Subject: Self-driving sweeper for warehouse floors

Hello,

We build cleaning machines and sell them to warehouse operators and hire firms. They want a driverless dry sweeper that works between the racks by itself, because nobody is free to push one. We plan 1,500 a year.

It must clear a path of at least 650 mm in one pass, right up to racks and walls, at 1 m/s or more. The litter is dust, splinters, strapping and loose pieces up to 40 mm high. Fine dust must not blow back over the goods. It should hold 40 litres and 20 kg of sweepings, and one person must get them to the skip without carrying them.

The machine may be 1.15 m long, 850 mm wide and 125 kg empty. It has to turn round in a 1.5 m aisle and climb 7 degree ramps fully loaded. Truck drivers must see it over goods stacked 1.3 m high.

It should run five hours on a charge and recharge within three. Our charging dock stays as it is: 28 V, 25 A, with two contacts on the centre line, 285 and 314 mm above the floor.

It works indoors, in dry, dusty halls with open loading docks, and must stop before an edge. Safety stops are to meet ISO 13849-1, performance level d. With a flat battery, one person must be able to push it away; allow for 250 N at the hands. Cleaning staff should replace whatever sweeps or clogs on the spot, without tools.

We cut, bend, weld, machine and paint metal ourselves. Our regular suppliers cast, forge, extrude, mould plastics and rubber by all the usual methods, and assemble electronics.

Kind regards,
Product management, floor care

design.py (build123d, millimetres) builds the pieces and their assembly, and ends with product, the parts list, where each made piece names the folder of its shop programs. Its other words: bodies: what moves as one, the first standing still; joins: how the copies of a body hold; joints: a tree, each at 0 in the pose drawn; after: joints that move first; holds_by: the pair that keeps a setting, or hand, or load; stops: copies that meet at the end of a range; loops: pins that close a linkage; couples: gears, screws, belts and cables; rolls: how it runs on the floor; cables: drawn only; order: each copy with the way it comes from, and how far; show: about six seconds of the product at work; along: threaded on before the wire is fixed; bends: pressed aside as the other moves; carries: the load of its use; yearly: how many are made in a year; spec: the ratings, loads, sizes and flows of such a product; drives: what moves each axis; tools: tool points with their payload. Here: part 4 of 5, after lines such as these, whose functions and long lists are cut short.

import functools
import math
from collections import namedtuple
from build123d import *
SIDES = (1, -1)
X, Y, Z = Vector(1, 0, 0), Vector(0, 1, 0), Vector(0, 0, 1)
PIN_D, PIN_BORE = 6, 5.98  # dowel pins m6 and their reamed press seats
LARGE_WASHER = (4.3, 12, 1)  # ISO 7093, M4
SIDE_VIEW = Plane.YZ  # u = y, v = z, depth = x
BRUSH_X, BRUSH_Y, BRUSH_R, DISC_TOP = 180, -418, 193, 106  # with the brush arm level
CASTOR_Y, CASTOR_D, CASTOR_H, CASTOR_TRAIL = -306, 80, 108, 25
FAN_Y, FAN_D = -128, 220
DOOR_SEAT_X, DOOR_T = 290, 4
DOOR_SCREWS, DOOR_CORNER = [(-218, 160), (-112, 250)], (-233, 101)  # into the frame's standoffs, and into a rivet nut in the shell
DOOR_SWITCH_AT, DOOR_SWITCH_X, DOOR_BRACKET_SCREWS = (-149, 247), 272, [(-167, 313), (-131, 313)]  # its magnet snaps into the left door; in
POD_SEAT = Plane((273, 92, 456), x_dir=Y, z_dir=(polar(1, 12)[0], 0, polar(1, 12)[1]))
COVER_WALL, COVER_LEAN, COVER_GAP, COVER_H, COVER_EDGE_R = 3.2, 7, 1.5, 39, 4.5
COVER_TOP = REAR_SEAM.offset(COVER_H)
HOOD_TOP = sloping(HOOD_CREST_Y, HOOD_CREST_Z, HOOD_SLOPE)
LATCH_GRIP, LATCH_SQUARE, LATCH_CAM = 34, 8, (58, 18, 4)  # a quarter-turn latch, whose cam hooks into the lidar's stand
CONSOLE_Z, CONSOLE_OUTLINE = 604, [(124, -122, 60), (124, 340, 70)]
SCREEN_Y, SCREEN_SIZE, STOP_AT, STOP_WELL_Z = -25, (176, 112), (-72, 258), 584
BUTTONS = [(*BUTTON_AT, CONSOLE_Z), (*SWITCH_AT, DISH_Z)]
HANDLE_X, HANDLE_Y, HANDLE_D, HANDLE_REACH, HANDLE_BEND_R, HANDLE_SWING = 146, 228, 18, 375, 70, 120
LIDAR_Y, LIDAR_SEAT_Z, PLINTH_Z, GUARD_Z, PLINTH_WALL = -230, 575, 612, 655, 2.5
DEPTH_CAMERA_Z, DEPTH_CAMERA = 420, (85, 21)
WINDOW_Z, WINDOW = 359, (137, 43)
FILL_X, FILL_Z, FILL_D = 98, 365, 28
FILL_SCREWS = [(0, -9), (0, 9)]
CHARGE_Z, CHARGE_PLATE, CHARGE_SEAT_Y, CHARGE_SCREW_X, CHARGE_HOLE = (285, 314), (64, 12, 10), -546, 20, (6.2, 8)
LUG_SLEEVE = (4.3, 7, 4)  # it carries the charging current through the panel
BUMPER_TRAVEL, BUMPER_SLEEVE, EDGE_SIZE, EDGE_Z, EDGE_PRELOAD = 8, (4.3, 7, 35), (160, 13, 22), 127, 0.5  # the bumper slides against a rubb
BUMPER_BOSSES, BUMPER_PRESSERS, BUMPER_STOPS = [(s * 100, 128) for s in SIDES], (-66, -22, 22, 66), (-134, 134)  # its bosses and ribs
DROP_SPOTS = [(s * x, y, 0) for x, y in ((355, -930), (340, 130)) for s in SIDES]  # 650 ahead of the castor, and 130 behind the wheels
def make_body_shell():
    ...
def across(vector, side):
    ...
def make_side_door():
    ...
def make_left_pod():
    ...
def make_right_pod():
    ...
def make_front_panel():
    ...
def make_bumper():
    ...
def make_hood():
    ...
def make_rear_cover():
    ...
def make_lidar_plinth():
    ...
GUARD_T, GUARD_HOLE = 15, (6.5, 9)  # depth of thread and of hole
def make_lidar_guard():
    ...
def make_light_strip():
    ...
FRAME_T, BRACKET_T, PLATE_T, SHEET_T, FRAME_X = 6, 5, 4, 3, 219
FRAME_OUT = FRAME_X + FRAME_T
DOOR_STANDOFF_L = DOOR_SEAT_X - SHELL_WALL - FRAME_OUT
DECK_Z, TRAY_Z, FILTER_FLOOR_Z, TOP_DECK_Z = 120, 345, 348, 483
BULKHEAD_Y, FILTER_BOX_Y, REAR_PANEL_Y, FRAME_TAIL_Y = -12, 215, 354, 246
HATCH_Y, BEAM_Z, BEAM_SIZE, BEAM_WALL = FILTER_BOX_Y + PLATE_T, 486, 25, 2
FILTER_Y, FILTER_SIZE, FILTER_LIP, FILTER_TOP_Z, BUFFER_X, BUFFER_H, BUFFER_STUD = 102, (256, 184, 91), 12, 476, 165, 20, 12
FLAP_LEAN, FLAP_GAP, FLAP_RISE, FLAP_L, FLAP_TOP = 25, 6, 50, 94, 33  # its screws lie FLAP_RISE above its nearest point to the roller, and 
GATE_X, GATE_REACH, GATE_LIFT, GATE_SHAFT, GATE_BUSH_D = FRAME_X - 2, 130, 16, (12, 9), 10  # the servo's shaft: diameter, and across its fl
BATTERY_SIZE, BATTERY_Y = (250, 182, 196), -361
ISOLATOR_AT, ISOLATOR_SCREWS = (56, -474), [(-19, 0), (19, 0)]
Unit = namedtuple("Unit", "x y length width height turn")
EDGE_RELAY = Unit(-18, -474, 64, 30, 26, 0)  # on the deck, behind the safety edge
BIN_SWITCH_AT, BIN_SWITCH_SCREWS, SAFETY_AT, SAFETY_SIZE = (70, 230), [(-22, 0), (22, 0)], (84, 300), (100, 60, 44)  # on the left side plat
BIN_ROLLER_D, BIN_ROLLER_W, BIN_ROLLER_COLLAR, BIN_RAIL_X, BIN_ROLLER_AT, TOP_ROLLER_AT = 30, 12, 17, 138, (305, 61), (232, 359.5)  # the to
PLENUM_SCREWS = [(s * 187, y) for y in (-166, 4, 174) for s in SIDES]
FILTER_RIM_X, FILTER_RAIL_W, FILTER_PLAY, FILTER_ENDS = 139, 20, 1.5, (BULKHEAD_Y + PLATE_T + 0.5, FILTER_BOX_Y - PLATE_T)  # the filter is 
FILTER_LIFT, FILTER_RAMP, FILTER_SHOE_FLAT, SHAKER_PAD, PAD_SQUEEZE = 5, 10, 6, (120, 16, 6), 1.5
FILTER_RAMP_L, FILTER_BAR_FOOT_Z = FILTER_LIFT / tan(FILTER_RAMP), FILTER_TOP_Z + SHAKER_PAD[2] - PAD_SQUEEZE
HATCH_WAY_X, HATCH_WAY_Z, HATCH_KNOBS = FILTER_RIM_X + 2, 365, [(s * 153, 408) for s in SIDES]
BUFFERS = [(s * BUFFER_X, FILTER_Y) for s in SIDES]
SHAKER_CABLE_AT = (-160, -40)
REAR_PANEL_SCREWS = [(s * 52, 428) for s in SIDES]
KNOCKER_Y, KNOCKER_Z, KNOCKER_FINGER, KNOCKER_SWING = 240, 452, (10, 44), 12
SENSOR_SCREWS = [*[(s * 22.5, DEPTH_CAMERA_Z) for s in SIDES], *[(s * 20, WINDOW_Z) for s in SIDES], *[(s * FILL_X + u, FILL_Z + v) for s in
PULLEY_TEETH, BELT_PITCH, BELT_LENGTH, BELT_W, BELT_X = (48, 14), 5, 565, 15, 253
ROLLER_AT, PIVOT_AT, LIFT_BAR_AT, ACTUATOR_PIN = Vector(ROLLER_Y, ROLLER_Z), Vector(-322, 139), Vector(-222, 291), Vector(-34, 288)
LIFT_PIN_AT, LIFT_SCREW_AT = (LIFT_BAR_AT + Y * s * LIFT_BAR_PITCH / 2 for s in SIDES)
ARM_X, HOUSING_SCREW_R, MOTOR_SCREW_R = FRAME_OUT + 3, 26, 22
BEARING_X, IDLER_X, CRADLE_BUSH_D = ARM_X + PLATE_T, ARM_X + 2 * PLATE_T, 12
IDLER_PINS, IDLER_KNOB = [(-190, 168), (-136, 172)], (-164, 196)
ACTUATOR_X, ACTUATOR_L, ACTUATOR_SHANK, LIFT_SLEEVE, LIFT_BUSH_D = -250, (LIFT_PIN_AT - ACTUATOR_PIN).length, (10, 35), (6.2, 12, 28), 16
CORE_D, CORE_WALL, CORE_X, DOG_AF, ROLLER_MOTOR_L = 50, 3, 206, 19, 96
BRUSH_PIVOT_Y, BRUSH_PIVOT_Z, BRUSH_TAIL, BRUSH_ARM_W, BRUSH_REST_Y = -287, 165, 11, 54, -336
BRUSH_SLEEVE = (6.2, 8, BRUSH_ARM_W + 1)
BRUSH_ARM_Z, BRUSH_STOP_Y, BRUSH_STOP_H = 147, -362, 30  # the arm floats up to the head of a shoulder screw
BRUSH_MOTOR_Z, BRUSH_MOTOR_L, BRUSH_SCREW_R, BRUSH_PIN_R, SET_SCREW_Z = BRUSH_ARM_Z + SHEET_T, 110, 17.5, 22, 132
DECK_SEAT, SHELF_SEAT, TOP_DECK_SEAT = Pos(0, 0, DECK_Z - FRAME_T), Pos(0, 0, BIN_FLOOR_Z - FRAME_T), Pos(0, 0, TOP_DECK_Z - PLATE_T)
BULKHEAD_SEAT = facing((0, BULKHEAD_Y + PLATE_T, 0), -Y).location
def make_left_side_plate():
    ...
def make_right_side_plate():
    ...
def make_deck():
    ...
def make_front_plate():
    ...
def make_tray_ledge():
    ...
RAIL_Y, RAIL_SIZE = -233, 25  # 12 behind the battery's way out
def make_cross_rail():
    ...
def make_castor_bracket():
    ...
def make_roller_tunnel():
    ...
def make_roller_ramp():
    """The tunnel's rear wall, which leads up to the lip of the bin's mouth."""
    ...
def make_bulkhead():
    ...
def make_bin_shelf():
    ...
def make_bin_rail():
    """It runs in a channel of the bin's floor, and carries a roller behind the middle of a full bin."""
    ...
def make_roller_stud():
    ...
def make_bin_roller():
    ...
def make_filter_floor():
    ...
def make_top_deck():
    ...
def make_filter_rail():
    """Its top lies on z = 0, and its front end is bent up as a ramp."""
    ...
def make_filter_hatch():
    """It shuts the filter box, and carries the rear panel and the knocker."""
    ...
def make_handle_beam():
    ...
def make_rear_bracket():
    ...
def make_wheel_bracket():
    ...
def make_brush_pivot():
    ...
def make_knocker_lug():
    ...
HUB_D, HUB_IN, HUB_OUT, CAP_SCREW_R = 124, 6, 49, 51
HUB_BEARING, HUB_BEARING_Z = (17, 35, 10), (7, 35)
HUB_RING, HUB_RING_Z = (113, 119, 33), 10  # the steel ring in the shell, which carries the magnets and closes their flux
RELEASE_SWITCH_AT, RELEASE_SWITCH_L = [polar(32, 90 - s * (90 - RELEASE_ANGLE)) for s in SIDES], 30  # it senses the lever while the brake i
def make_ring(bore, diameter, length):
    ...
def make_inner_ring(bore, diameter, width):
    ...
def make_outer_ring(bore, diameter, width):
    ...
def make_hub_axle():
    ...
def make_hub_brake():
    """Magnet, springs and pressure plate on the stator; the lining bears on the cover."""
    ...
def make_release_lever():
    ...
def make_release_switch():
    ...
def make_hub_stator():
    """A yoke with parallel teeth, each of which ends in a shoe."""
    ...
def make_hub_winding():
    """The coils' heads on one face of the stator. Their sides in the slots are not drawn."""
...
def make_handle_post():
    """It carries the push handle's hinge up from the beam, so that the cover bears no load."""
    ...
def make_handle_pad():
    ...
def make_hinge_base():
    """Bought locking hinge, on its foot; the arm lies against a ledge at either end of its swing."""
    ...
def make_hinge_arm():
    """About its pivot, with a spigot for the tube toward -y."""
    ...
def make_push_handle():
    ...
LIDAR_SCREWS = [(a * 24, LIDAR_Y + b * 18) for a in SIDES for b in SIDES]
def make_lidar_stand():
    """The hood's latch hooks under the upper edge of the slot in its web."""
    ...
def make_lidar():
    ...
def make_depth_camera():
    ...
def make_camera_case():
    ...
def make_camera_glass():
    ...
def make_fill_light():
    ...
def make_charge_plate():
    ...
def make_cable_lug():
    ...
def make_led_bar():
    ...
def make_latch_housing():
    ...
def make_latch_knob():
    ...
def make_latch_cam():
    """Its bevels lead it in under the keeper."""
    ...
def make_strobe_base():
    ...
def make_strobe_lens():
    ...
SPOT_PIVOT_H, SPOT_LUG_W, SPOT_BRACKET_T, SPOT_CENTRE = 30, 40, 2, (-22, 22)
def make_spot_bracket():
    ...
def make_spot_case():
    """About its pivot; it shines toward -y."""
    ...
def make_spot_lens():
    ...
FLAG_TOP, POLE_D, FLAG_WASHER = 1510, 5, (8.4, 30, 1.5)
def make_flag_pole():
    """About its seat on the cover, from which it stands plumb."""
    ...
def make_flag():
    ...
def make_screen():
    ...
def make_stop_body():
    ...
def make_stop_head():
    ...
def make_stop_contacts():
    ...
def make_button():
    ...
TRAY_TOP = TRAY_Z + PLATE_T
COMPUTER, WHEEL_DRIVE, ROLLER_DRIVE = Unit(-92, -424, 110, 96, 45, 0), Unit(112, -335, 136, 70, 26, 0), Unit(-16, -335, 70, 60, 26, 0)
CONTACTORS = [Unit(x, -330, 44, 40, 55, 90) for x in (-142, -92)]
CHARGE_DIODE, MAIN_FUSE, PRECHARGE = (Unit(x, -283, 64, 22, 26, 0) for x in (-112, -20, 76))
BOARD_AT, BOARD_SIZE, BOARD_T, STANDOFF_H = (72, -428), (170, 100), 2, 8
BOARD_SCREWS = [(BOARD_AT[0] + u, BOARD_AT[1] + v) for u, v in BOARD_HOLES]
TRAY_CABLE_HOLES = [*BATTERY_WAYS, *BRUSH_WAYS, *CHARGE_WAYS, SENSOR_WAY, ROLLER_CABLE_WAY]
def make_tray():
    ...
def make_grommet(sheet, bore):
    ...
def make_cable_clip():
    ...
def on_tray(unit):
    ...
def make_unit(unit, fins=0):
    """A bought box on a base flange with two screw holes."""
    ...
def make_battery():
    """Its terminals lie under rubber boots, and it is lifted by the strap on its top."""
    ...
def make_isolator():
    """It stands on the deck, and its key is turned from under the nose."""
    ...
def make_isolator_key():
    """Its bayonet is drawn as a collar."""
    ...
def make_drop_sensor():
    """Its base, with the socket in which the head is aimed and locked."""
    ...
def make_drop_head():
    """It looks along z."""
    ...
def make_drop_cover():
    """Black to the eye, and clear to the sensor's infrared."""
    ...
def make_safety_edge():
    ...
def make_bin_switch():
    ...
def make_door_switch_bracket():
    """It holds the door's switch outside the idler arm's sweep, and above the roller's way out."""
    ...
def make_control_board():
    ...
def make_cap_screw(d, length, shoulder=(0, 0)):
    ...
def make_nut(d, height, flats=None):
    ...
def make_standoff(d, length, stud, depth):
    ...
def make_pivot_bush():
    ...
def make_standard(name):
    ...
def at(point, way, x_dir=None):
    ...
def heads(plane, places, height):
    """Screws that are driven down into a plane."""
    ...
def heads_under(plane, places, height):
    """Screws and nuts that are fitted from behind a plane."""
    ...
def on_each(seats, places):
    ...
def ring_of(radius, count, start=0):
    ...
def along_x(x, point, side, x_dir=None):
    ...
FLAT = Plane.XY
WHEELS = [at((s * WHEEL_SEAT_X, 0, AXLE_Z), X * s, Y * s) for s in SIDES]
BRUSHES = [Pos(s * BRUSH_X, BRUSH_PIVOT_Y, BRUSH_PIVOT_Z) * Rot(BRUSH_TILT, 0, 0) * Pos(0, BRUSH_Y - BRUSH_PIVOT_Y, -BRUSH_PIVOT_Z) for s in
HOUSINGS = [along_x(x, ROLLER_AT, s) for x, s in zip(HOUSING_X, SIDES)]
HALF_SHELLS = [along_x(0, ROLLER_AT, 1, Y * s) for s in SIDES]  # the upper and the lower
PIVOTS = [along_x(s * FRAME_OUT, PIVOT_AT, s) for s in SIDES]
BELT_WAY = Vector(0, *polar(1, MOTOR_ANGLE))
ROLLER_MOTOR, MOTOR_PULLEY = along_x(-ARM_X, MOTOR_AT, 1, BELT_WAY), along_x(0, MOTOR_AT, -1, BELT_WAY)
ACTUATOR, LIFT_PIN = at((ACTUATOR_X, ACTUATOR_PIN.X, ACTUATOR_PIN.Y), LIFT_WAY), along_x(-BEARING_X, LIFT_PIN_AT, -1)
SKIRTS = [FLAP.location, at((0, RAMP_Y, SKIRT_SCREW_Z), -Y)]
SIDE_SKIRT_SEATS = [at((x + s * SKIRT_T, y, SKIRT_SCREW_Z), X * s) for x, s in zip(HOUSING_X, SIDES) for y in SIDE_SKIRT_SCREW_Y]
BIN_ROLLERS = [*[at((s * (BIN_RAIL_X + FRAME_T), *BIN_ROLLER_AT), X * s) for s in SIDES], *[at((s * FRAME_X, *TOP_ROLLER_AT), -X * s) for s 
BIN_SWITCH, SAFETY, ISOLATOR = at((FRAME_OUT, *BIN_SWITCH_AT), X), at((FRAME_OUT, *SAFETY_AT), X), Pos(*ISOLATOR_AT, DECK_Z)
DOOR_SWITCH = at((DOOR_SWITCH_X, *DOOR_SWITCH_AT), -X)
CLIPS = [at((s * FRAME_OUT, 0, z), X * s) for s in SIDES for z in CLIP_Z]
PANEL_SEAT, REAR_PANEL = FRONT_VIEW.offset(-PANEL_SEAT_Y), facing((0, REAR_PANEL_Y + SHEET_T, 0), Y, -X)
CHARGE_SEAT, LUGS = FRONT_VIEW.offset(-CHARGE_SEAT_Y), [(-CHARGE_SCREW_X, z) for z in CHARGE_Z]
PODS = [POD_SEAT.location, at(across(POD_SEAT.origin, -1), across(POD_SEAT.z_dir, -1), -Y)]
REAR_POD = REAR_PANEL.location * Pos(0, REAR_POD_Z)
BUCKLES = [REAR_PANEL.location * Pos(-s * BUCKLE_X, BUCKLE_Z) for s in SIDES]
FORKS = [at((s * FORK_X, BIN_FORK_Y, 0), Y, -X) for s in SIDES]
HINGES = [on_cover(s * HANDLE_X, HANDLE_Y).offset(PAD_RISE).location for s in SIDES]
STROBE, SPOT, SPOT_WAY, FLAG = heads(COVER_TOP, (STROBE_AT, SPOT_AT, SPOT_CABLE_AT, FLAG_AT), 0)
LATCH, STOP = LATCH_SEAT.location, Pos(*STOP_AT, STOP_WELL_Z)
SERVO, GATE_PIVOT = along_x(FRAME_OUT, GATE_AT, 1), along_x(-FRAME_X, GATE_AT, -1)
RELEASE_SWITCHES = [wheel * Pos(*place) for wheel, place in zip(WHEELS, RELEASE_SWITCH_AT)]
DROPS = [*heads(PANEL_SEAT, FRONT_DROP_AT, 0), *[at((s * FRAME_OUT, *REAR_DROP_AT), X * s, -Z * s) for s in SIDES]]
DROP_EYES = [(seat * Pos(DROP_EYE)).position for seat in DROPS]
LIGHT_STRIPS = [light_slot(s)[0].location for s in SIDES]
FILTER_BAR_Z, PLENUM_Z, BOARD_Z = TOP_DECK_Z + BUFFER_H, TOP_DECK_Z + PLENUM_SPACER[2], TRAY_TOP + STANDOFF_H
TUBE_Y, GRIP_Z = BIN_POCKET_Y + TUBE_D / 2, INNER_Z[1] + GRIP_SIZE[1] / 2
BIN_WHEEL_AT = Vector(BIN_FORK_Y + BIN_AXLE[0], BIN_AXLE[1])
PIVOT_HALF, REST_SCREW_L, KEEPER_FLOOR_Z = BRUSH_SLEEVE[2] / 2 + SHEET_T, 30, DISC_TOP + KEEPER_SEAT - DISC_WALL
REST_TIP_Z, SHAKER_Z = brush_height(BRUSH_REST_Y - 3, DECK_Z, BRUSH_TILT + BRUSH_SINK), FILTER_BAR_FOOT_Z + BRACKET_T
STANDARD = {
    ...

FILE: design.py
    "Handle screw": ("ISO7380 M5x25", [at(HANDLE_PIVOT + (s * (HANDLE_X + HANDLE_D / 2), -HANDLE_SCREW_AT), X * s) for s in SIDES]),
    "Handle nut": ("ISO10511 M5", [at(HANDLE_PIVOT + (s * (HANDLE_X - HANDLE_D / 2), -HANDLE_SCREW_AT), -X * s) for s in SIDES]),
    "Strobe screw": ("ISO7380 M4x12", on_each([STROBE], heads_under(FLAT, ring_of(20, 2, 90), -COVER_WALL))),
    "Spot foot screw": ("ISO7380 M6x16", [SPOT * Pos(0, 0, SPOT_BRACKET_T)]),
    "Spot foot nut": ("ISO10511 M6", on_each([SPOT], heads_under(FLAT, [(0, 0)], -COVER_WALL))),
    "Spot pivot screw": ("ISO7380 M5x10", [SPOT * at((s * (SPOT_LUG_W / 2 + SPOT_BRACKET_T), 0, SPOT_PIVOT_H), X * s) for s in SIDES]),
    "Flag nut": ("ISO10511 M8", on_each([FLAG], heads_under(FLAT, [(0, 0)], -COVER_WALL - FLAG_WASHER[2]))),
    "Rear pod screw": ("TAPPING 4.2x13", on_each([REAR_POD], heads_under(FLAT, REAR_POD_SCREWS, -SHEET_T))),
    "Buckle screw": ("ISO7380 M4x8", on_each(BUCKLES, heads_under(FLAT, [(0, v) for v in BUCKLE_SCREW_V], -SHEET_T))),
    "Rear panel screw": ("ISO7380 M5x8", heads(REAR_PANEL, REAR_PANEL_SCREWS, 0)),
    "Bin screw": ("ISO7380 M5x12", [at((x, y + (CLAMP_T if y == BIN_POCKET_Y else CHANNEL[2]), z), Y) for x, y, z in BIN_NUTS]),
    "Bin wheel pin": ("ISO2338 6x26", [along_x(s * FORK_X - CHANNEL[0] / 2, BIN_WHEEL_AT, 1) for s in SIDES]),
    "Grip pin": ("ISO2338 4x18", [at((s * TUBE_X, TUBE_Y + INNER_D / 2 + 0.1, GRIP_PIN_Z), -Y) for s in SIDES]),
}


def each(places, part):
    return [place * part for place in places]


def fitted(name):
    size, places = STANDARD[name]
    return each(places, make_standard(size))


if __name__ == "__main__":
    assembly = Compound(children=[
        make_left_side_plate(),  # Left side plate-1
        make_right_side_plate(),  # Right side plate-1
        DECK_SEAT * make_deck(),  # Deck-1
        PANEL_SEAT.offset(-PLATE_T).location * make_front_plate(),  # Front plate-1
        Pos(0, 0, TRAY_Z - PLATE_T) * make_tray_ledge(),  # Tray ledge-1
        Pos(0, RAIL_Y, TRAY_Z) * Rot(180, 0, 0) * make_cross_rail(),  # Cross rail-1
        Pos(0, 0, CASTOR_H) * make_castor_bracket(),  # Castor bracket-1
        make_roller_tunnel(),  # Roller tunnel-1
        make_roller_ramp(),  # Roller ramp-1
        BULKHEAD_SEAT * make_bulkhead(),  # Bulkhead-1
        SHELF_SEAT * make_bin_shelf(),  # Bin shelf-1
        *each([SIDE_VIEW.offset(x).location for x in (BIN_RAIL_X, -BIN_RAIL_X - FRAME_T)], make_bin_rail()),  # Bin rail
        *each(BIN_ROLLERS, make_roller_stud()),  # Bin roller stud
        *each(on_each(BIN_ROLLERS, [Pos(0, 0, BIN_ROLLER_COLLAR)]), make_bin_roller()),  # Bin roller
        make_filter_floor(),  # Filter floor-1
        TOP_DECK_SEAT * make_top_deck(),  # Top deck-1
        *each([Pos(s * (FILTER_SIZE[0] / 2 + FILTER_PLAY + FILTER_RAIL_W / 2), 0, FILTER_TOP_Z - FILTER_LIP - FILTER_LIFT) for s in SIDES], make_filter_rail()),  # Filter rail
        Pos(0, FRAME_TAIL_Y - BEAM_SIZE / 2, BEAM_Z + BEAM_SIZE / 2) * make_handle_beam(),  # Handle beam-1
        at((0, HATCH_Y, 0), -Y) * make_filter_hatch(),  # Filter hatch-1
        at((0, FILTER_BOX_Y, 0), -Y) * make_hatch_seal(),  # Hatch seal-1
        *each([at((IDLER_X, *IDLER_KNOB), X), *[at((x, HATCH_Y, z), Y) for x, z in HATCH_KNOBS]], make_hand_knob()),  # Hand knob
        make_rear_bracket(),  # Rear bracket-1
        *each([SIDE_VIEW.offset(x).location for x in (POST_X, -POST_X - FRAME_T)], make_handle_post()),  # Handle post
        *each(on_each(HINGES, [Pos(0, 0, -FRAME_T)]), make_handle_pad()),  # Handle pad
        *each(WHEELS, make_wheel_bracket()),  # Wheel bracket
        *each([Pos(s * BRUSH_X, BRUSH_PIVOT_Y, DECK_Z) for s in SIDES], make_brush_pivot()),  # Brush pivot
        Pos(0, KNOCKER_Y, KNOCKER_Z - FRAME_T) * make_knocker_lug(),  # Knocker lug-1
        SKIRTS[0] * make_front_flap(),  # Front flap-1
        SKIRTS[0] * make_flap_gate(),  # Flap gate-1
        SERVO * make_servo_case(),  # Flap servo-1
        SERVO * Rot(0, 0, 90 + FLAP_LEAN) * make_servo_shaft(),  # Flap servo shaft-1
        GATE_PIVOT * make_gate_bush(),  # Gate bush-1
        GATE_PIVOT * Pos(0, 0, GATE_X + GATE_SHANK[1] - FRAME_X) * make_cap_screw(6, 6, GATE_SHANK),  # Gate pivot-1
        *fitted("Servo screw"),  # Servo screw
        SKIRTS[1] * make_skirt(),  # Skirt-1
        *each(on_each(SKIRTS, [Pos(0, 0, SKIRT_T)]), make_skirt_strip()),  # Skirt strip
        *each([SIDE_VIEW.offset(x).location for x in (IDLER_X, -BEARING_X - SKIRT_T)], make_side_skirt()),  # Side skirt
        at((0, BULKHEAD_Y + PLATE_T + SEAL_T, 0), -Y) * make_mouth_seal(),  # Mouth seal-1
        Pos(0, 0, FILTER_FLOOR_Z - SEAL_T) * make_top_seal(),  # Top seal-1
        *each(SIDE_SKIRT_SEATS, make_ring(*LARGE_WASHER)),  # Side skirt washer
        *each(CLIPS, make_cable_clip()),  # Cable clip
        *fitted("Clip screw"),  # Clip screw
        *fitted("Skirt screw"),  # Skirt screw
        *fitted("Side skirt screw"),  # Side skirt screw

        *each(WHEELS, make_hub_axle()),  # Hub axle
        *each(WHEELS, make_hub_stator()),  # Hub stator
        *each(WHEELS, make_hub_brake()),  # Hub brake
        *each([WHEELS[0] * Pos(0, 0, 2), WHEELS[1] * Pos(0, 0, 2) * Rot(0, 180, 0)], make_release_lever()),  # Brake release lever
        *each(on_each(WHEELS, [Pos(0, 0, 39), Pos(0, 0, 17) * Rot(180, 0, 0)]), make_hub_winding()),  # Hub winding
        *each(on_each(WHEELS, [Pos(0, 0, 17)]), make_hub_magnets()),  # Hub magnets
        *each(on_each(WHEELS, [Pos(0, 0, HUB_RING_Z)]), make_hub_rotor_ring()),  # Hub rotor ring
        *each(on_each(WHEELS, [Pos(0, 0, z) for z in HUB_BEARING_Z]), make_inner_ring(*HUB_BEARING)),  # Hub bearing inner ring
        *each(on_each(WHEELS, [Pos(0, 0, z) for z in HUB_BEARING_Z]), make_outer_ring(*HUB_BEARING)),  # Hub bearing outer ring
        *each(WHEELS, make_hub_shell()),  # Hub shell
        *each(WHEELS, make_hub_cover()),  # Hub cover
        *each(WHEELS, make_tyre()),  # Tyre
        *each(on_each(WHEELS, [Pos(0, 0, HUB_OUT)]), make_hub_cap()),  # Hub cap
        *fitted("Axle nut"),  # Axle nut
        *each(RELEASE_SWITCHES, make_release_switch()),  # Release switch
        *fitted("Release switch nut"),  # Release switch nut
        *fitted("Hub cap screw"),  # Hub cap screw
        Pos(0, CASTOR_Y, CASTOR_H) * make_castor_plate(),  # Castor plate-1
        Pos(0, CASTOR_Y, CASTOR_H) * make_castor_fork(),  # Castor fork-1
        at((0, CASTOR_Y + CASTOR_TRAIL, CASTOR_D / 2), X) * make_wheel(CASTOR_D, 30, 31.6, 8.1),  # Castor wheel-1
        *fitted("Castor screw"),  # Castor screw

        *each(on_each(BRUSHES, [Pos(0, 0, BRUSH_ARM_Z)]), make_brush_arm()),  # Brush arm
        *each(on_each(BRUSHES, [Pos(0, 0, BRUSH_MOTOR_Z)]), make_motor_case(42, BRUSH_MOTOR_L, BRUSH_SCREW_R, BRUSH_SHAFT_D, gearbox=40)),  # Brush motor
        *each(on_each(BRUSHES, [Pos(0, 0, BRUSH_MOTOR_Z)]), make_motor_shaft(BRUSH_SHAFT_D, 23)),  # Brush motor shaft
        *each(on_each(BRUSHES, [Pos(0, 0, DISC_TOP)]), make_brush_hub()),  # Brush hub
        *each(on_each(BRUSHES, [Pos(0, 0, DISC_TOP)]), make_brush_disc()),  # Brush disc
        *each(on_each(BRUSHES, [Pos(0, 0, DISC_TOP + KEEPER_SEAT)]), make_brush_keeper()),  # Brush keeper
        *each([BRUSHES[0] * Pos(0, 0, DISC_TOP), BRUSHES[1] * Pos(0, 0, DISC_TOP) * Rot(0, 0, 60 / TUFTS)], make_side_bristles()),  # Side bristles
        *each([at((s * BRUSH_X - BRUSH_SLEEVE[2] / 2, BRUSH_PIVOT_Y, BRUSH_PIVOT_Z), X) for s in SIDES], make_ring(*BRUSH_SLEEVE)),  # Brush pivot sleeve
        *each([Pos(s * BRUSH_X, BRUSH_STOP_Y, DECK_Z + BRUSH_STOP_H) for s in SIDES], make_cap_screw(6, 9, (8, BRUSH_STOP_H))),  # Brush stop
        *each(on_each(BRUSHES, [Pos(0, 0, KEEPER_FLOOR_Z - LARGE_WASHER[2])]), make_ring(*LARGE_WASHER)),  # Keeper washer
        *fitted("Keeper screw"),  # Keeper screw
        *fitted("Brush motor screw"),  # Brush motor screw
        *fitted("Brush pivot screw"),  # Brush pivot screw
        *fitted("Brush pivot nut"),  # Brush pivot nut
        *fitted("Brush rest screw"),  # Brush rest screw
        *fitted("Brush rest nut"),  # Brush rest nut
        *fitted("Hub set screw"),  # Hub set screw
        *fitted("Drive pin"),  # Drive pin
        *fitted("Brush magnet"),  # Brush magnet

        SIDE_VIEW.offset(-BEARING_X).location * make_roller_arm(),  # Roller arm-1
        SIDE_VIEW.offset(ARM_X).location * make_idler_arm(),  # Idler arm-1
        SIDE_VIEW.offset(BEARING_X).location * make_idler_plate(),  # Idler plate-1
        *fitted("Idler pin"),  # Idler pin
        along_x(0, LIFT_BAR_AT, 1) * make_lift_bar(),  # Lift bar-1
        *each(on_each(PIVOTS, [Pos(0, 0, ARM_X - FRAME_OUT)]), make_pivot_bush()),  # Cradle bush
        *each(on_each(PIVOTS, [Pos(0, 0, 10)]), make_cap_screw(8, 13, (10, 10))),  # Cradle pivot
        *each(HOUSINGS, make_bearing_housing()),  # Bearing housing
        *each(HOUSINGS, make_inner_ring(*ROLLER_BEARING)),  # Roller bearing inner ring
        *each(HOUSINGS, make_outer_ring(*ROLLER_BEARING)),  # Roller bearing outer ring
        along_x(0, ROLLER_AT, -1) * make_drive_stub(),  # Drive stub-1
        along_x(0, ROLLER_AT, 1) * make_idler_stub(),  # Idler stub-1
        along_x(IDLER_END_X, ROLLER_AT, 1) * make_ring(6.4, 18, 1.6),  # Idler washer-1
        along_x(-CORE_X, ROLLER_AT, 1) * make_roller_core(),  # Roller core-1
        *each([along_x(s * CORE_X, ROLLER_AT, s) for s in SIDES], make_roller_cap()),  # Roller cap
        *each(HALF_SHELLS, make_left_bristles()),  # Left bristles
        *each(HALF_SHELLS, make_right_bristles()),  # Right bristles
        along_x(0, ROLLER_AT, -1) * make_roller_pulley(),  # Roller pulley-1
        MOTOR_PULLEY * make_motor_pulley(),  # Motor pulley-1
        along_x(-BELT_X, ROLLER_AT, -1, BELT_WAY) * make_belt(),  # Belt-1

        ROLLER_MOTOR * make_motor_case(57, ROLLER_MOTOR_L, MOTOR_SCREW_R, 8),  # Roller motor-1
        ROLLER_MOTOR * make_motor_shaft(8, 35),  # Roller motor shaft-1
        ACTUATOR * make_actuator_case(),  # Actuator-1
        ACTUATOR * make_actuator_rod(),  # Actuator rod-1
        along_x(-FRAME_OUT - ACTUATOR_SHANK[1], ACTUATOR_PIN, -1) * make_cap_screw(8, 13, ACTUATOR_SHANK),  # Actuator screw-1
        along_x(-FRAME_OUT, ACTUATOR_PIN, -1) * make_ring(ACTUATOR_SHANK[0] + 0.2, 18, ACTUATOR_SHANK[1] - ACTUATOR_EYE_W),  # Actuator spacer-1
        LIFT_PIN * make_ring(*LIFT_SLEEVE),  # Lift sleeve-1
        LIFT_PIN * Pos(0, 0, 0.2) * make_ring(LIFT_SLEEVE[1] + 0.06, LIFT_BUSH_D, LIFT_SLEEVE[2] - 0.4),  # Lift bush-1
        LIFT_PIN * Pos(0, 0, LIFT_SLEEVE[2]) * make_ring(6.4, 18, 1.6),  # Lift washer-1
        *fitted("Lift pin screw"),  # Lift pin screw
        *fitted("Cradle washer"),  # Cradle washer
        *fitted("Cradle nut"),  # Cradle nut
        *fitted("Lift bar screw"),  # Lift bar screw
        *fitted("Housing screw"),  # Housing screw
        *fitted("Roller motor screw"),  # Roller motor screw
        *fitted("Bristle screw"),  # Bristle screw
        *fitted("Bristle nut"),  # Bristle nut
        *fitted("Pulley set screw"),  # Pulley set screw
        *fitted("Pulley pin"),  # Pulley pin
        *fitted("Idler screw"),  # Idler screw
        *fitted("Actuator nut"),  # Actuator nut

        Pos(0, FAN_Y) * make_fan_bracket(),  # Fan bracket-1
        Pos(0, FAN_Y, FAN_SEAT_Z) * make_fan_stator(),  # Fan motor-1
        Pos(0, FAN_Y, FAN_SEAT_Z) * make_fan_impeller(),  # Fan impeller-1
        Pos(0, FILTER_Y, TOP_DECK_Z - PLATE_T - FILTER_GASKET_T) * make_filter_gasket(),  # Filter gasket-1
        Pos(0, FILTER_Y, FILTER_TOP_Z - FILTER_LIP) * make_filter(),  # Filter-1
        *each(heads(FLAT, BUFFERS, TOP_DECK_Z), make_buffer()),  # Buffer
        Pos(0, FILTER_Y, FILTER_BAR_FOOT_Z) * make_filter_bar(),  # Filter bar-1
        Pos(0, FILTER_Y, FILTER_TOP_Z - PAD_SQUEEZE) * make_shaker_pad(),  # Shaker pad-1
        Pos(0, FILTER_Y, SHAKER_Z) * make_shaker_case(),  # Shaker motor-1
        Pos(0, FILTER_Y, SHAKER_Z) * make_shaker_rotor(),  # Shaker weight-1
        Pos(0, PLENUM_Y, TOP_DECK_Z) * make_plenum_gasket(),  # Plenum gasket-1
        *each(heads(FLAT, PLENUM_SCREWS, TOP_DECK_Z), make_ring(*PLENUM_SPACER)),  # Plenum spacer
        Pos(0, PLENUM_Y, PLENUM_Z) * make_plenum(),  # Plenum-1
        Pos(0, KNOCKER_Y, KNOCKER_Z) * make_knocker(),  # Knocker-1
        Pos(0, KNOCKER_Y, KNOCKER_Z + 5) * make_cap_screw(6, 9, (8, 5)),  # Knocker pivot-1
        *fitted("Fan motor screw"),  # Fan motor screw
        *fitted("Fan bracket screw"),  # Fan bracket screw
        *fitted("Filter bar nut"),  # Filter bar nut
        *fitted("Shaker screw"),  # Shaker screw
        *fitted("Plenum screw"),  # Plenum screw

        Pos(0, BATTERY_Y, DECK_Z) * make_battery(),  # Battery-1
        Pos(0, 0, TRAY_Z) * make_tray(),  # Tray-1
        on_tray(COMPUTER) * make_unit(COMPUTER, 13),  # Computer-1
        on_tray(WHEEL_DRIVE) * make_unit(WHEEL_DRIVE, 11),  # Wheel drive-1
        on_tray(ROLLER_DRIVE) * make_unit(ROLLER_DRIVE, 5),  # Roller drive-1
        *each(map(on_tray, CONTACTORS), make_unit(CONTACTORS[0])),  # Contactor
        on_tray(MAIN_FUSE) * make_unit(MAIN_FUSE),  # Main fuse-1
        on_tray(CHARGE_DIODE) * make_unit(CHARGE_DIODE, 7),  # Charge diode-1
        on_tray(PRECHARGE) * make_unit(PRECHARGE),  # Precharge unit-1
        ISOLATOR * make_isolator(),  # Isolator-1
        ISOLATOR * make_isolator_key(),  # Isolator key-1
        SAFETY * make_unit(Unit(0, 0, *SAFETY_SIZE, 0)),  # Safety controller-1
        *each([BIN_SWITCH, DOOR_SWITCH], make_bin_switch()),  # Bin switch
        make_door_switch_bracket(),  # Door switch bracket-1
        *fitted("Door switch screw"),  # Door switch screw
        Pos(EDGE_RELAY.x, EDGE_RELAY.y, DECK_Z) * make_unit(EDGE_RELAY),  # Edge relay-1
        *each(DROPS, make_drop_sensor()),  # Drop sensor
        *each([at(eye, Vector(spot) - eye) for eye, spot in zip(DROP_EYES, DROP_SPOTS)], make_drop_head()),  # Drop sensor head
        *each(DROPS, make_drop_cover()),  # Drop sensor cover
        *fitted("Edge relay screw"),  # Edge relay screw
        *fitted("Drop sensor screw"),  # Drop sensor screw
        *fitted("Deck unit screw"),  # Deck unit screw
        *fitted("Side unit screw"),  # Side unit screw
        Pos(*BOARD_AT, BOARD_Z) * make_control_board(),  # Control board-1
        *each(heads(FLAT, BOARD_SCREWS, TRAY_TOP), make_standoff(3, STANDOFF_H, 6, 6)),  # Board standoff
        *each(heads(FLAT, TRAY_CABLE_HOLES, TRAY_Z), make_grommet(PLATE_T, 8.5)),  # Grommet
        Pos(*SHAKER_CABLE_AT, TOP_DECK_Z - PLATE_T) * make_grommet(PLATE_T, 3),  # Deck grommet-1
        REAR_POD * Pos(0, 0, -SHEET_T) * make_grommet(SHEET_T, 8),  # Panel grommet-1
        SPOT_WAY * Pos(0, 0, -COVER_WALL) * make_grommet(COVER_WALL, 4),  # Cover grommet-1
        *fitted("Battery screw"),  # Battery screw
        *fitted("Tray screw"),  # Tray screw
        *fitted("Unit screw"),  # Unit screw
        *fitted("Board screw"),  # Board screw

        make_front_panel(),  # Front panel-1
        make_bumper(),  # Bumper-1
        PANEL_SEAT.location * Pos(0, EDGE_Z) * make_safety_edge(),  # Safety edge-1
        *each(heads(PANEL_SEAT, BUMPER_BOSSES, -PLATE_T), make_ring(*BUMPER_SLEEVE)),  # Bumper sleeve
        *each(heads_under(PANEL_SEAT, BUMPER_BOSSES, -PLATE_T), make_ring(*LARGE_WASHER)),  # Bumper washer
        *fitted("Bumper screw"),  # Bumper screw
        PANEL_SEAT.location * Pos(0, DEPTH_CAMERA_Z) * make_depth_camera(),  # Depth camera-1
        PANEL_SEAT.location * Pos(0, WINDOW_Z) * make_camera_case(),  # Colour camera-1
        PANEL_SEAT.location * Pos(0, WINDOW_Z) * make_camera_glass(),  # Colour camera glass-1
        *each(heads(PANEL_SEAT, [(s * FILL_X, FILL_Z) for s in SIDES], 0), make_fill_light()),  # Fill light
        *each(heads(CHARGE_SEAT, [(0, z) for z in CHARGE_Z], 0), make_charge_plate()),  # Charge plate
        *each(heads_under(CHARGE_SEAT, LUGS, 0), make_ring(*LUG_SLEEVE)),  # Lug sleeve
        *each(heads_under(CHARGE_SEAT, LUGS, -LUG_SLEEVE[2]), make_cable_lug()),  # Cable lug
        *fitted("Lug screw"),  # Lug screw
        *fitted("Sensor screw"),  # Sensor screw
        *fitted("Charge plate screw"),  # Charge plate screw
        *fitted("Panel screw"),  # Panel screw
        *fitted("Panel boss screw"),  # Panel boss screw

        make_body_shell(),  # Body shell-1
        make_hood(),  # Hood-1
        *each(LIGHT_STRIPS, make_light_strip()),  # Light strip
        *each(on_each(LIGHT_STRIPS, [Pos(0, 0, -COVER_WALL - 2)]), make_led_bar()),  # LED bar
        LATCH * make_latch_housing(),  # Hood latch-1
        LATCH * make_latch_knob(),  # Latch knob-1
        LATCH * Pos(0, 0, -LATCH_GRIP - LATCH_CAM[2]) * make_latch_cam(),  # Latch cam-1
        LATCH * Pos(0, 0, -COVER_WALL - 5) * make_nut(38, 5, 46),  # Latch nut-1
        PODS[0] * make_left_pod(),  # Left pod-1
        PODS[1] * make_right_pod(),  # Right pod-1
        PODS[0] * make_left_side_sensor(),  # Left side sensor-1
        PODS[1] * make_right_side_sensor(),  # Right side sensor-1
        *each([SIDE_VIEW.offset(x).location for x in (DOOR_SEAT_X, -DOOR_SEAT_X - DOOR_T)], make_side_door()),  # Side door
        *each([at((DOOR_SEAT_X + DOOR_T, y, z), X) for y, z in (*DOOR_SCREWS, DOOR_CORNER)], make_hand_knob(5, DOOR_KNOB_STUD)),  # Door knob
        *each([at((s * FRAME_OUT, y, z), X * s) for s in SIDES for y, z in DOOR_SCREWS], make_standoff(5, DOOR_STANDOFF_L, 6, 10)),  # Door standoff
        make_lidar_stand(),  # Lidar stand-1
        Pos(0, LIDAR_Y, LIDAR_SEAT_Z) * make_lidar(),  # Lidar-1
        make_lidar_plinth(),  # Lidar plinth-1
        at((0, LIDAR_Y + GUARD_T / 2, PLINTH_Z), -Y) * make_lidar_guard(),  # Lidar guard-1
        *fitted("Latch screw"),  # Latch screw
        *fitted("Pod screw"),  # Pod screw
        *fitted("Door screw"),  # Door screw
        *fitted("Lidar screw"),  # Lidar screw
        *fitted("Lidar stand screw"),  # Lidar stand screw
        *fitted("Guard screw"),  # Guard screw
        *fitted("Plinth screw"),  # Plinth screw

        make_rear_cover(),  # Rear cover-1
        Pos(0, SCREEN_Y, CONSOLE_Z) * make_screen(),  # Touch screen-1
        STOP * make_stop_body(),  # Stop button body-1
        STOP * make_stop_head(),  # Stop button head-1
        STOP * make_stop_contacts(),  # Stop contacts-1
        Pos(*BUTTONS[0]) * make_button(),  # Push button-1
        Pos(*BUTTONS[1]) * make_button(),  # Power switch-1
        *each(on_each([*map(Pos, BUTTONS), STOP], [Pos(0, 0, -COVER_WALL - 4)]), make_nut(22, 4, 25)),  # Button nut
        *each(HINGES, make_hinge_base()),  # Hinge base
        *each([Pos(HANDLE_PIVOT + X * s * HANDLE_X) for s in SIDES], make_hinge_arm()),  # Hinge arm
        Pos(HANDLE_PIVOT) * make_push_handle(),  # Push handle-1
        STROBE * make_strobe_base(),  # Strobe base-1
        STROBE * Pos(0, 0, 24) * make_strobe_lens(),  # Strobe lens-1
        SPOT * make_spot_bracket(),  # Spot bracket-1
        SPOT * Pos(0, 0, SPOT_PIVOT_H) * make_spot_case(),  # Spotlight-1
        SPOT * at((0, SPOT_CENTRE[0] - 10, SPOT_PIVOT_H + SPOT_CENTRE[1]), -Y) * make_spot_lens(),  # Spotlight lens-1
        FLAG * make_flag_pole(),  # Flag pole-1
        FLAG * Pos(0, 0, -COVER_WALL - FLAG_WASHER[2]) * make_ring(*FLAG_WASHER),  # Flag washer-1
        Pos(FLAG.position.X, FLAG.position.Y, FLAG_TOP - 30 - 155) * make_flag(),  # Flag-1
        *fitted("Cover screw"),  # Cover screw
        *fitted("Hinge screw"),  # Hinge screw
        *fitted("Handle screw"),  # Handle screw
        *fitted("Handle nut"),  # Handle nut
        *fitted("Strobe screw"),  # Strobe screw
        *fitted("Spot foot screw"),  # Spot foot screw
        *fitted("Spot foot nut"),  # Spot foot nut
        *fitted("Spot pivot screw"),  # Spot pivot screw
        *fitted("Flag nut"),  # Flag nut

        at((0, REAR_PANEL_Y + SHEET_T, 0), -Y) * make_rear_panel(),  # Rear panel-1
        Pos(0, REAR_PANEL_Y, FINGER_Z[0]) * make_grip_recess(),  # Grip recess-1
        REAR_POD * make_rear_pod(),  # Rear pod-1
        REAR_POD * make_rear_sensor(),  # Rear sensor-1
        *each(BUCKLES, make_buckle_base()),  # Buckle base
        *each(BUCKLES, make_buckle_slider()),  # Buckle slider
        *fitted("Rear pod screw"),  # Rear pod screw
        *fitted("Buckle screw"),  # Buckle screw
        *fitted("Rear panel screw"),  # Rear panel screw

        make_bin(),  # Bin-1
        *each([*[at(place, -Y) for place in BIN_NUTS], *[at((s * DOOR_SEAT_X, *DOOR_CORNER), -X * s) for s in SIDES]], make_ring(5, RIVET_NUT[0] + 0.2, RIVET_NUT[1])),  # Rivet nut
        *each([Pos(s * TUBE_X, TUBE_Y, TUBE_Z[0]) for s in SIDES], make_bin_tube()),  # Bin tube
        *each([Pos(s * TUBE_X, TUBE_Y, INNER_Z[0]) for s in SIDES], make_inner_tube()),  # Inner tube
        *each([Pos(s * TUBE_X, TUBE_Y, TUBE_Z[1]) for s in SIDES], make_tube_collar()),  # Tube collar
        *fitted("Grip pin"),  # Grip pin
        *each([at((BIN_NOSE_X, *BIN_SWITCH_AT), X), at((DOOR_SEAT_X + DOOR_T, *DOOR_SWITCH_AT), X)], make_bin_magnet()),  # Bin magnet
        *each([at((s * TUBE_X, TUBE_Y, TUBE_Z[0]), -Z) for s in SIDES], make_tube_plug()),  # Tube plug
        Pos(0, TUBE_Y, GRIP_Z) * make_bin_grip(),  # Bin grip-1
        Pos(0, TUBE_Y, GRIP_Z) * make_grip_sleeve(),  # Grip sleeve-1
        *each([at((s * GRIP_SIZE[0] / 2, TUBE_Y, GRIP_Z), X * s) for s in SIDES], make_grip_plug()),  # Grip plug
        *each([Pos(s * TUBE_X, BIN_POCKET_Y, CLAMP_Z[0]) for s in SIDES], make_lower_saddle()),  # Lower saddle
        *each([at((s * TUBE_X, BIN_POCKET_Y, CLAMP_Z[1]), Z * s, X * s) for s in SIDES], make_upper_saddle()),  # Upper saddle
        *each(FORKS, make_bin_fork()),  # Bin fork
        *each([along_x(s * FORK_X, BIN_WHEEL_AT, 1) for s in SIDES], make_wheel(BIN_WHEEL_D, 16, 19.6, PIN_D + 0.2)),  # Bin wheel
        *fitted("Bin screw"),  # Bin screw
        *fitted("Bin wheel pin"),  # Bin wheel pin
    ])


# ---- the product
PITCH = {3: 0.5, 4: 0.7, 5: 0.8, 6: 1, 8: 1.25, 16: 1.5, 22: 1, 38: 1.5}
STEEL, BLACK, SLATE, GREY = "mild steel S235", "black plastic", "#4b4e57 plastic", "#7a8085 plastic"


def made(material, finish, *names):
    return {name: {"folder": name.lower().replace(" ", "_"), "material": material, "finish": finish} for name in names}


def unit(sold_as, *parts):
    """A bought unit from its parts: name, material, finish, grams and threads."""
    return {name: {"bought": sold_as, "material": material, "finish": finish, "grams": grams, **({"threads": threads} if threads else {})} for name, material, finish, grams, *threads in parts}


def thread(d, start, end, male=False):
    return {"male": male, "d": d, "pitch": PITCH[d], "from": plain(start), "to": plain(end)}


def stud(d, top, bottom):
    return thread(d, (0, 0, top), (0, 0, bottom), True)


def tapped_holes(d, places, start, end):
    return [thread(d, (u, v, start), (u, v, end)) for u, v in places]


def every(*names):
    return [f"{name}-{k + 1}" for name in names for k in range(len(STANDARD[name][1]))]


def numbered(name, *numbers):
    return [f"{name}-{n}" for n in numbers]


def side_of(n, *names):
    """The copies on the left (1) or the right (2)."""
    counts = {"Hub winding": 2, "Hub bearing inner ring": 2, "Hub bearing outer ring": 2, "Door standoff": 2, "Side skirt washer": 2, "Cable clip": 2, **{name: len(places) // 2 for name, (_, places) in STANDARD.items()}}
    return [f"{name}-{(n - 1) * counts.get(name, 1) + k + 1}" for name in names for k in range(counts.get(name, 1))]


def plain(vector):
    return [round(v, 4) for v in vector]


def put(copies, way, travel):
    return {"put": [copies] if isinstance(copies, str) else copies, "from": plain(way), "travel": travel}


def bring(copies, *moves):
    return {"put": [copies] if isinstance(copies, str) else copies, "path": [plain(move) for move in moves]}


def group(name, first, *steps):
    return {"group": name, "steps": [{"put": [first] if isinstance(first, str) else first}, *steps]}


def hinge(name, on, point, axis, **more):
    return {"name": name, "type": "hinge", "on": on, "moves": name, "at": plain(point), "axis": plain(axis), **more}


def slide(name, on, point, axis, travel, start=0, **more):
    return {**hinge(name, on, point, axis, range=[start, travel], **more), "type": "slide"}


def drive(joint, fixed, moving, rated, peak, speed):
    return {"joint": joint, "by": [fixed, moving], "rated": rated, "peak": peak, "speed": speed}


HANDS = [(1, 1, "left"), (2, -1, "right")]  # copy number, side, name
HUB_FIXED, HUB_TURNING = ("Hub axle", "Hub stator", "Hub brake", "Hub winding", "Hub bearing inner ring"), ("Hub magnets", "Hub rotor ring", "Hub bearing outer ring", "Hub shell", "Hub cover", "Tyre")
CROSS_MEMBERS = ["Bulkhead-1", "Roller tunnel-1", "Roller ramp-1", "Deck-1", "Bin shelf-1", "Filter floor-1", "Top deck-1", "Cross rail-1", "Handle beam-1"]
GROMMETS, RIVET_NUTS = numbered("Grommet", *range(1, len(TRAY_CABLE_HOLES) + 1)), numbered("Rivet nut", *range(1, len(BIN_NUTS) + 1))
PLENUM_SPACERS = numbered("Plenum spacer", *range(1, len(PLENUM_SCREWS) + 1))
DOOR_NUTS = numbered("Rivet nut", len(BIN_NUTS) + 1, len(BIN_NUTS) + 2)
DROP_PARTS = ("Drop sensor", "Drop sensor head", "Drop sensor cover")
UP_COVER, UP_HOOD, POD_WAYS = COVER_TOP.z_dir, HOOD_TOP.z_dir, [across(POD_SEAT.z_dir, s) for s in SIDES]
HOOD_LIFT = 150  # clear of the lidar's guard
LIFT_EYE, BUCKLES_OPEN = (ACTUATOR_X, LIFT_PIN_AT.X, LIFT_PIN_AT.Y), {f"{hand} buckle": BUCKLE_TRAVEL for _, _, hand in HANDS}

PIECES = {
    **made(STEEL, "black paint", "Left side plate", "Right side plate", "Deck", "Front plate", "Tray ledge", "Cross rail", "Castor bracket", "Roller tunnel", "Roller ramp", "Bulkhead", "Bin shelf", "Bin rail", "Filter floor", "Top deck", "Rear bracket",
           "Filter rail", "Filter hatch", "Handle beam", "Handle post", "Handle pad", "Wheel bracket", "Brush pivot", "Knocker lug", "Knocker", "Spot bracket", "Bin tube", "Inner tube", "Bin grip", "Lower saddle", "Upper saddle", "Skirt strip"),
    **made(STEEL, "zinc steel", "Brush arm", "Brush keeper", "Flap gate", "Roller arm", "Idler arm", "Idler plate", "Fan bracket", "Filter bar", "Tray", "Lidar stand", "Door switch bracket"),
    **made(STEEL, "#4b4e57 paint", "Rear panel", "Grip recess"),
    **made(STEEL, "#33353a paint", "Push handle"),
    **made("free-cutting steel 11SMnPb30", "zinc steel", "Drive stub", "Idler stub"),
    **made("aluminium 6061-T6", "aluminium", "Brush hub", "Bearing housing", "Lift bar"),
    **made("aluminium 6061-T6", "#33353a paint", "Lidar guard"),
    **made("aluminium 6063-T6", "black paint", "Bin fork"),
    **made("brass C260", "nickel", "Charge plate"),
    **made("HDPE", GREY, "Body shell", "Bin"),
    **made("ABS", GREY, "Side door"),
    **made("ABS", SLATE, "Front panel", "Bumper", "Hood", "Rear cover", "Lidar plinth", "Left pod", "Right pod", "Rear pod", "Hub cap"),
    **made("ABS", BLACK, "Plenum"),
    **made("PP", BLACK, "Brush disc", "Roller cap", "Roller core"),
    **made("PC", "#f0c53c plastic", "Light strip"),
    **made("rubber EPDM", "black rubber", "Front flap", "Skirt", "Side skirt", "Shaker pad"),
    **made("foam", "black foam", "Mouth seal", "Top seal", "Filter gasket", "Hatch seal", "Plenum gasket"),  # polyurethane, with an adhesive back
    **made("FR4", "green", "Control board"),
    **{name: {"bought": size} for name, (size, _) in STANDARD.items()},
    **unit("sealed double-row ball bearing 3202-2RS, 15 x 35 x 15.9", ("Roller bearing inner ring", "bearing steel", "steel", 22), ("Roller bearing outer ring", "bearing steel", "steel", 43)),
    # The hub motor's encoder is not drawn, nor the cam between its release lever and its brake
    **unit("servo hub motor 6 inch, 24 V 160 W, 10 N m, 30 poles, 1024-line two-channel safety encoder, spring-applied holding brake 15 N m with a latching hand release, IP54",
           ("Hub axle", "steel", "steel", 105, stud(16, -1, -20)), ("Hub stator", "electrical steel", "steel", 950), ("Hub winding", "copper", "copper", 75), ("Hub magnets", "neodymium", "nickel", 160),
           ("Hub brake", "steel", "blackened steel", 150), ("Brake release lever", "steel", "red paint", 50), ("Hub bearing inner ring", "bearing steel", "steel", 12), ("Hub bearing outer ring", "bearing steel", "steel", 27),
           ("Hub rotor ring", "steel", "zinc steel", 280), ("Hub shell", "aluminium", "black paint", 340, *tapped_holes(4, ring_of(CAP_SCREW_R, 3, 90), HUB_OUT, HUB_OUT - 6)), ("Hub cover", "aluminium", "black paint", 140), ("Tyre", "rubber", "black rubber", 290)),
    **unit("swivel plate castor 80 mm, elastic polyurethane, 150 kg", ("Castor plate", "steel", "black paint", 135), ("Castor fork", "steel", "black paint", 210), ("Castor wheel", "polyurethane", "dark grey plastic", 125)),
    **unit("planetary gear motor 42 mm with thermal cut-out, 24 V 40 W, 27:1, 110 rpm, 2.7 N m",
           ("Brush motor", "steel", "zinc steel", 640, *tapped_holes(4, ring_of(BRUSH_SCREW_R, 4, 45), 0, 8)), ("Brush motor shaft", "steel", "steel", 18)),
    "Side bristles": {"bought": "tufted bristle ring 386 mm, 0.6 nylon bristles in a PP carrier", "material": "nylon bristle", "finish": BLACK, "grams": 220, "flexible": True},
    **unit("tufted half shell 150 x 205 for a 50 core, left-hand, 0.4 nylon bristles in PP", ("Left bristles", "nylon bristle", BLACK, 150)),
    **unit("tufted half shell 150 x 205 for a 50 core, right-hand, 0.4 nylon bristles in PP", ("Right bristles", "nylon bristle", BLACK, 150)),
    **unit("brushless motor 57 mm with Hall sensors, 24 V 160 W, 3000 rpm",
           ("Roller motor", "aluminium", "black paint", 1150, *tapped_holes(4, ring_of(MOTOR_SCREW_R, 4, 45), 0, 8)), ("Roller motor shaft", "steel", "steel", 25)),
    **unit("timing pulley HTD 5M, 48 teeth, 15 wide, bore 15", ("Roller pulley", "aluminium", "aluminium", 150)),
    **unit("timing pulley HTD 5M, 14 teeth, 15 wide, bore 8", ("Motor pulley", "aluminium", "aluminium", 25, thread(4, (10, 0, PULLEY_SCREW_X), (4, 0, PULLEY_SCREW_X)))),
    **unit("timing belt HTD 565-5M-15", ("Belt", "rubber", "black rubber", 29)),
    **unit("linear actuator 24 V 20 W, 250 N, stroke 40, self-locking, with end switches and a slotted rod eye", ("Actuator", "aluminium", "aluminium", 620), ("Actuator rod", "aluminium", "steel", 130)),
    **unit("worm-gear servo 24 V 12 W, 5 N m, 60 degrees a second, self-locking, IP65, shaft 12 with two flats", ("Flap servo", "aluminium", "black paint", 260), ("Flap servo shaft", "steel", "steel", 38)),
    **unit("flanged plain bush 8 x 10 x 7.5", ("Gate bush", "bronze", "bronze", 3)),
    **unit("pivot screw with ground shank 8 x 8.3, M6, 12.9", ("Gate pivot", "steel", "blackened steel", 10, stud(6, -GATE_SHANK[1], -GATE_SHANK[1] - 6))),
    **unit("shoulder screw with ground shank 10 x 35, M8, 12.9", ("Actuator screw", "steel", "blackened steel", 36, stud(8, -ACTUATOR_SHANK[1], -ACTUATOR_SHANK[1] - 13))),
    **unit("steel spacer sleeve 10.2 x 18 x 15", ("Actuator spacer", "steel", "zinc steel", 20)),
    **unit("ground steel sleeve 6.2 x 12 x 28", ("Lift sleeve", "steel", "steel", 18)),
    **unit("plain bush 12 x 16 x 27.6", ("Lift bush", "bronze", "bronze", 20)),
    **unit("large washer 6.4 x 18 x 1.6, ISO 7093", ("Lift washer", "steel", "zinc steel", 3)),
    **unit("star knob 32 mm with a steel stud M6 x 8", ("Hand knob", "PA6", BLACK, 14, stud(6, 0, -KNOB_STUD))),
    **unit("star knob 32 mm with a steel stud M5 x 16", ("Door knob", "PA6", BLACK, 14, stud(5, 0, -DOOR_KNOB_STUD))),
    **unit("stud roller 30 x 12, polyamide on a steel stud M8 with a 17 mm collar, 60 kg", ("Bin roller stud", "steel", "zinc steel", 28, stud(8, 0, -FRAME_T)), ("Bin roller", "PA6", "white plastic", 9)),
    **unit("flanged plain bush 10 x 12 x 8", ("Cradle bush", "bronze", "bronze", 3)),
    **unit("pivot screw with ground shank 10 x 10, M8, 12.9", ("Cradle pivot", "steel", "blackened steel", 21, stud(8, -10, -23))),
    **unit("pivot screw with ground shank 8 x 5, M6, 12.9", ("Knocker pivot", "steel", "blackened steel", 9, stud(6, -5, -14))),
    **unit("shoulder screw with ground shank 8 x 30, M6, 12.9", ("Brush stop", "steel", "blackened steel", 19, stud(6, -BRUSH_STOP_H, -BRUSH_STOP_H - 9))),
    **unit("steel spacer sleeve 6.2 x 8 x 55", ("Brush pivot sleeve", "steel", "zinc steel", 9)),
    **unit("large washer M4, ISO 7093", ("Side skirt washer", "steel", "zinc steel", 0.8)),
    **unit("large washer 4.3 x 12 x 1, ISO 7093", ("Keeper washer", "steel", "zinc steel", 0.8)),
    **unit("mudguard washer 8.4 x 30 x 1.5", ("Flag washer", "steel", "zinc steel", 8)),
    **unit("P-clip for a 7 mm cable, M4", ("Cable clip", "PA6", BLACK, 1)),
    **unit("large washer M6, ISO 7093", ("Idler washer", "steel", "zinc steel", 3)),
    **unit("external-rotor brushless motor with backward-curved fan wheel 220 mm, wire guard and its own driver, 24 V 140 W, IP54",
           ("Fan motor", "aluminium", "aluminium", 1000, *tapped_holes(4, FAN_MOTOR_SCREWS, 0, 9)), ("Fan impeller", "PA6-GF30", BLACK, 750)),
    **unit("pleated HEPA filter cartridge 256 x 184 x 103 in a plastic frame with wedge shoes, 3 m2", ("Filter", "filter paper", "white paper", 1300)),
    **unit("rubber buffer mount 15 x 20, 40 Shore, with two studs M4 x 12", ("Buffer", "rubber", "black rubber", 9, stud(4, 0, -BUFFER_STUD), stud(4, BUFFER_H, BUFFER_H + BUFFER_STUD))),
    **unit("steel spacer ring 4.3 x 7 x 2", ("Plenum spacer", "steel", "zinc steel", 0.4)),
    **unit("vibration motor 24 V 12 W, 6000 rpm, 60 N, on a foot", ("Shaker motor", "steel", "zinc steel", 110), ("Shaker weight", "brass", "brass", 47)),
    **unit("LiFePO4 battery 25.6 V 60 Ah with protection board, thermistor, covered terminals and carrying strap", ("Battery", "steel", "dark blue paint", 15000)),
    **unit("fanless navigation computer with radio and inertial sensor, 24 V 25 W", ("Computer", "aluminium", "black paint", 700)),
    **unit("two-channel servo drive, 24 V, 2 x 30 A peak, safe torque off and safe speed limit in reverse to PL d, two brake outputs fed only from an isolated brake inlet, CAN", ("Wheel drive", "aluminium", "black paint", 420)),
    **unit("brushless motor drive, 24 V, 20 A peak", ("Roller drive", "aluminium", "black paint", 160)),
    **unit("DC contactor 100 A with a mirror contact, coil 24 V", ("Contactor", "PA6-GF30", BLACK, 190)),
    **unit("ideal-diode module 40 V 40 A with a 30 A fuse", ("Charge diode", "aluminium", "black paint", 70)),
    **unit("precharge unit 24 V: force-guided relay with a feedback contact, resistor 10 ohm 50 W and fuse 3 A", ("Precharge unit", "aluminium", "black paint", 70)),
    **unit("battery isolator 48 V 150 A, rotary, with detents and a removable key", ("Isolator", "PA6-GF30", BLACK, 120, *tapped_holes(4, ISOLATOR_SCREWS, 0, 8)), ("Isolator key", "PA6", BLACK, 6)),

    **unit("configurable safety controller 24 V 6 W, PL d: twelve two-channel inputs, three coil outputs with feedback, two outputs for safe torque off, two force-guided 6 A contacts in series, reset",
           ("Safety controller", "PA6", "yellow plastic", 310)),
    **unit("safety edge relay 24 V 1.5 W for an edge with an 8.2 k end resistor, two force-guided output contacts, PL d, IP65", ("Edge relay", "PA6", "yellow plastic", 70)),
    **unit("inductive safety switch M8 x 1, flush, range 2 mm, two outputs, 24 V", ("Release switch", "stainless steel", "steel", 10, {**stud(8, -0.5, 3 - RELEASE_SWITCH_L), "pitch": 1})),
    **unit("coded magnetic safety switch, two channels, 24 V, range 12 mm from either end of its magnet", ("Bin switch", "PA6", BLACK, 25), ("Bin magnet", "PA6", BLACK, 4)),
    **unit("time-of-flight safety distance switch with a lockable ball head under an infrared window, range 1.2 m, 20 ms, two outputs, 24 V 1 W, IP67",
           ("Drop sensor", "ABS", BLACK, 45), ("Drop sensor head", "ABS", BLACK, 6), ("Drop sensor cover", "PC", BLACK, 4)),
    **unit("safety edge 160 x 13 x 22, hollow EPDM profile with a contact strip and an 8.2 k end resistor, self-adhesive", ("Safety edge", "rubber", "black rubber", 40)),
    **unit("steel spacer sleeve 4.3 x 7 x 35", ("Bumper sleeve", "steel", "zinc steel", 6.6)),
    **unit("large washer for a 4.2 screw, ISO 7093", ("Bumper washer", "steel", "zinc steel", 0.8)),
    **unit("fuse block with a slow MIDI fuse 50 A and a blade fuse 7.5 A", ("Main fuse", "PA6-GF30", BLACK, 70)),
    **unit("brass board spacer M3 x 8, male-female", ("Board standoff", "brass", "brass", 1.8, stud(3, 0, -6), *tapped_holes(3, [(0, 0)], STANDOFF_H, STANDOFF_H - 6))),
    **unit("steel hexagon spacer M5 x 60, male-female", ("Door standoff", "steel", "zinc steel", 25, stud(5, 0, -6), *tapped_holes(5, [(0, 0)], DOOR_STANDOFF_L, DOOR_STANDOFF_L - 10))),
    **unit("RGB-D camera, USB 5 V 2 W", ("Depth camera", "aluminium", "black paint", 75, *tapped_holes(3, [(x, 0) for x, _ in SENSOR_SCREWS[:2]], 0, 7))),
    **unit("wide-angle colour camera with dock receiver, USB 5 V 2 W", ("Colour camera", "ABS", BLACK, 60, *tapped_holes(3, [(x, 0) for x, _ in SENSOR_SCREWS[2:4]], 0, 7)), ("Colour camera glass", "glass", "#70767a plastic", 30)),
    **unit("LED fill light 28 mm, 24 V 2 W", ("Fill light", "aluminium", "#26282b plastic", 25, *tapped_holes(3, FILL_SCREWS, 0, 7))),
    **unit("brass spacer sleeve 4.3 x 7 x 4", ("Lug sleeve", "brass", "nickel", 0.8)),
    **unit("flag cable lug M4, 6 mm2", ("Cable lug", "copper", "tin", 3)),
    **unit("3D dome lidar, 24 V 7 W, Ethernet", ("Lidar", "aluminium", "#101218 plastic", 265, *tapped_holes(3, [(x, y - LIDAR_Y) for x, y in LIDAR_SCREWS], 0, 7))),
    **unit("amber LED bar 196 x 20, 24 V 2 W", ("LED bar", "aluminium", "white plastic", 12)),
    **unit("quarter-turn latch M38 with a bail and four detents, grip 34, square 8", ("Hood latch", "PA6-GF30", "#33353a plastic", 35, stud(38, 0, -22)),
           ("Latch knob", "zinc", "#33353a paint", 55, *tapped_holes(5, [(0, 0)], 0.3 - LATCH_GRIP - LATCH_CAM[2], 12.3 - LATCH_GRIP - LATCH_CAM[2]))),
    **unit("cam 58 x 18 x 4 for a quarter-turn latch, square 8", ("Latch cam", "steel", "zinc steel", 30)),
    **unit("panel nut M38 x 1.5", ("Latch nut", "PA6", BLACK, 4, *tapped_holes(38, [(0, 0)], 0, 5))),
    **unit("time-of-flight side sensor, left, 5 V 1 W", ("Left side sensor", "ABS", BLACK, 20)),
    **unit("time-of-flight side sensor, right, 5 V 1 W", ("Right side sensor", "ABS", BLACK, 20)),
    **unit("time-of-flight rear sensor, 5 V 1 W", ("Rear sensor", "ABS", BLACK, 35)),
    **unit("7 inch touch screen, 24 V 6 W", ("Touch screen", "glass", "#101218 plastic", 420)),
    **unit("emergency stop button 22 mm, latching, turn to release", ("Stop button body", "PA6", "yellow plastic", 18, stud(22, 0, -11)), ("Stop button head", "PA6", "#d8281e plastic", 16)),
    **unit("clip-on contact block, two NC contacts, 24 V 6 A", ("Stop contacts", "PA6", BLACK, 30)),
    **unit("flush push button 22 mm, 24 V", ("Push button", "stainless steel", "#33353a paint", 28, stud(22, 0, -14))),
    **unit("flush latching push switch 22 mm, two poles, 24 V 10 A", ("Power switch", "stainless steel", "#33353a paint", 30, stud(22, 0, -14))),
    **unit("panel nut M22 x 1", ("Button nut", "brass", "nickel", 5, *tapped_holes(22, [(0, 0)], 0, 4))),
    **unit("blue LED strobe 70 mm, 24 V 3 W", ("Strobe base", "ABS", BLACK, 70, *tapped_holes(4, ring_of(20, 2, 90), 0, 10)), ("Strobe lens", "PC", "#1f4fe6 plastic", 22)),
    **unit("blue LED projection spotlight, 24 V 8 W", ("Spotlight", "aluminium", "black paint", 280, *[thread(5, (s * SPOT_LUG_W / 2, 0, 0), (s * (SPOT_LUG_W / 2 - 10), 0, 0)) for s in SIDES]), ("Spotlight lens", "PC", "#a9adb0 plastic", 18)),
    **unit("safety flag on a glass fibre whip, M8 foot", ("Flag pole", "glass fibre", BLACK, 70, stud(8, 0, -16)), ("Flag", "fabric", "black fabric", 12)),
    **unit("slide buckle with detent and M4 brass inserts", ("Buckle base", "acetal (POM)", BLACK, 10, *tapped_holes(4, [(0, v) for v in BUCKLE_SCREW_V], 0, 7)), ("Buckle slider", "acetal (POM)", SLATE, 35)),
    **unit("blind rivet nut M5, reduced head, steel", ("Rivet nut", "steel", "zinc steel", 2, *tapped_holes(5, [(0, 0)], 0, RIVET_NUT[1]))),
    **unit("cable grommet for a 12 mm hole in 4 mm sheet", ("Grommet", "rubber", "black rubber", 0.7)),
    **unit("cable grommet for a 12 mm hole in 3 mm sheet", ("Panel grommet", "rubber", "black rubber", 0.7)),
    **unit("sealing grommet for a 12 mm hole in 4 mm sheet, 3 mm cable", ("Deck grommet", "rubber", "black rubber", 1)),
    **unit("sealing grommet for a 12 mm hole in 3.2 mm sheet, 4 mm cable", ("Cover grommet", "rubber", "black rubber", 1)),
    **unit("push-button locking hinge for tube 18 x 1.5, locks at 0 and 120 degrees, 80 N m", ("Hinge base", "aluminium", "#33353a paint", 165), ("Hinge arm", "steel", "#33353a paint", 150)),
    **unit("ribbed plug for round tube 20 x 1.5", ("Tube plug", "LDPE", BLACK, 2)),
    **unit("friction collar for telescopic tubes 20 and 16", ("Tube collar", "rubber", "black rubber", 4)),
    **unit("ribbed plug for square tube 22 x 1.5", ("Grip plug", "LDPE", BLACK, 3)),
    **unit("rubber hand grip 90 long for square tube 22", ("Grip sleeve", "rubber", "black rubber", 14)),
    **unit("wheel 50 x 16, rubber on PP, bore 6", ("Bin wheel", "PP", BLACK, 23)),
}
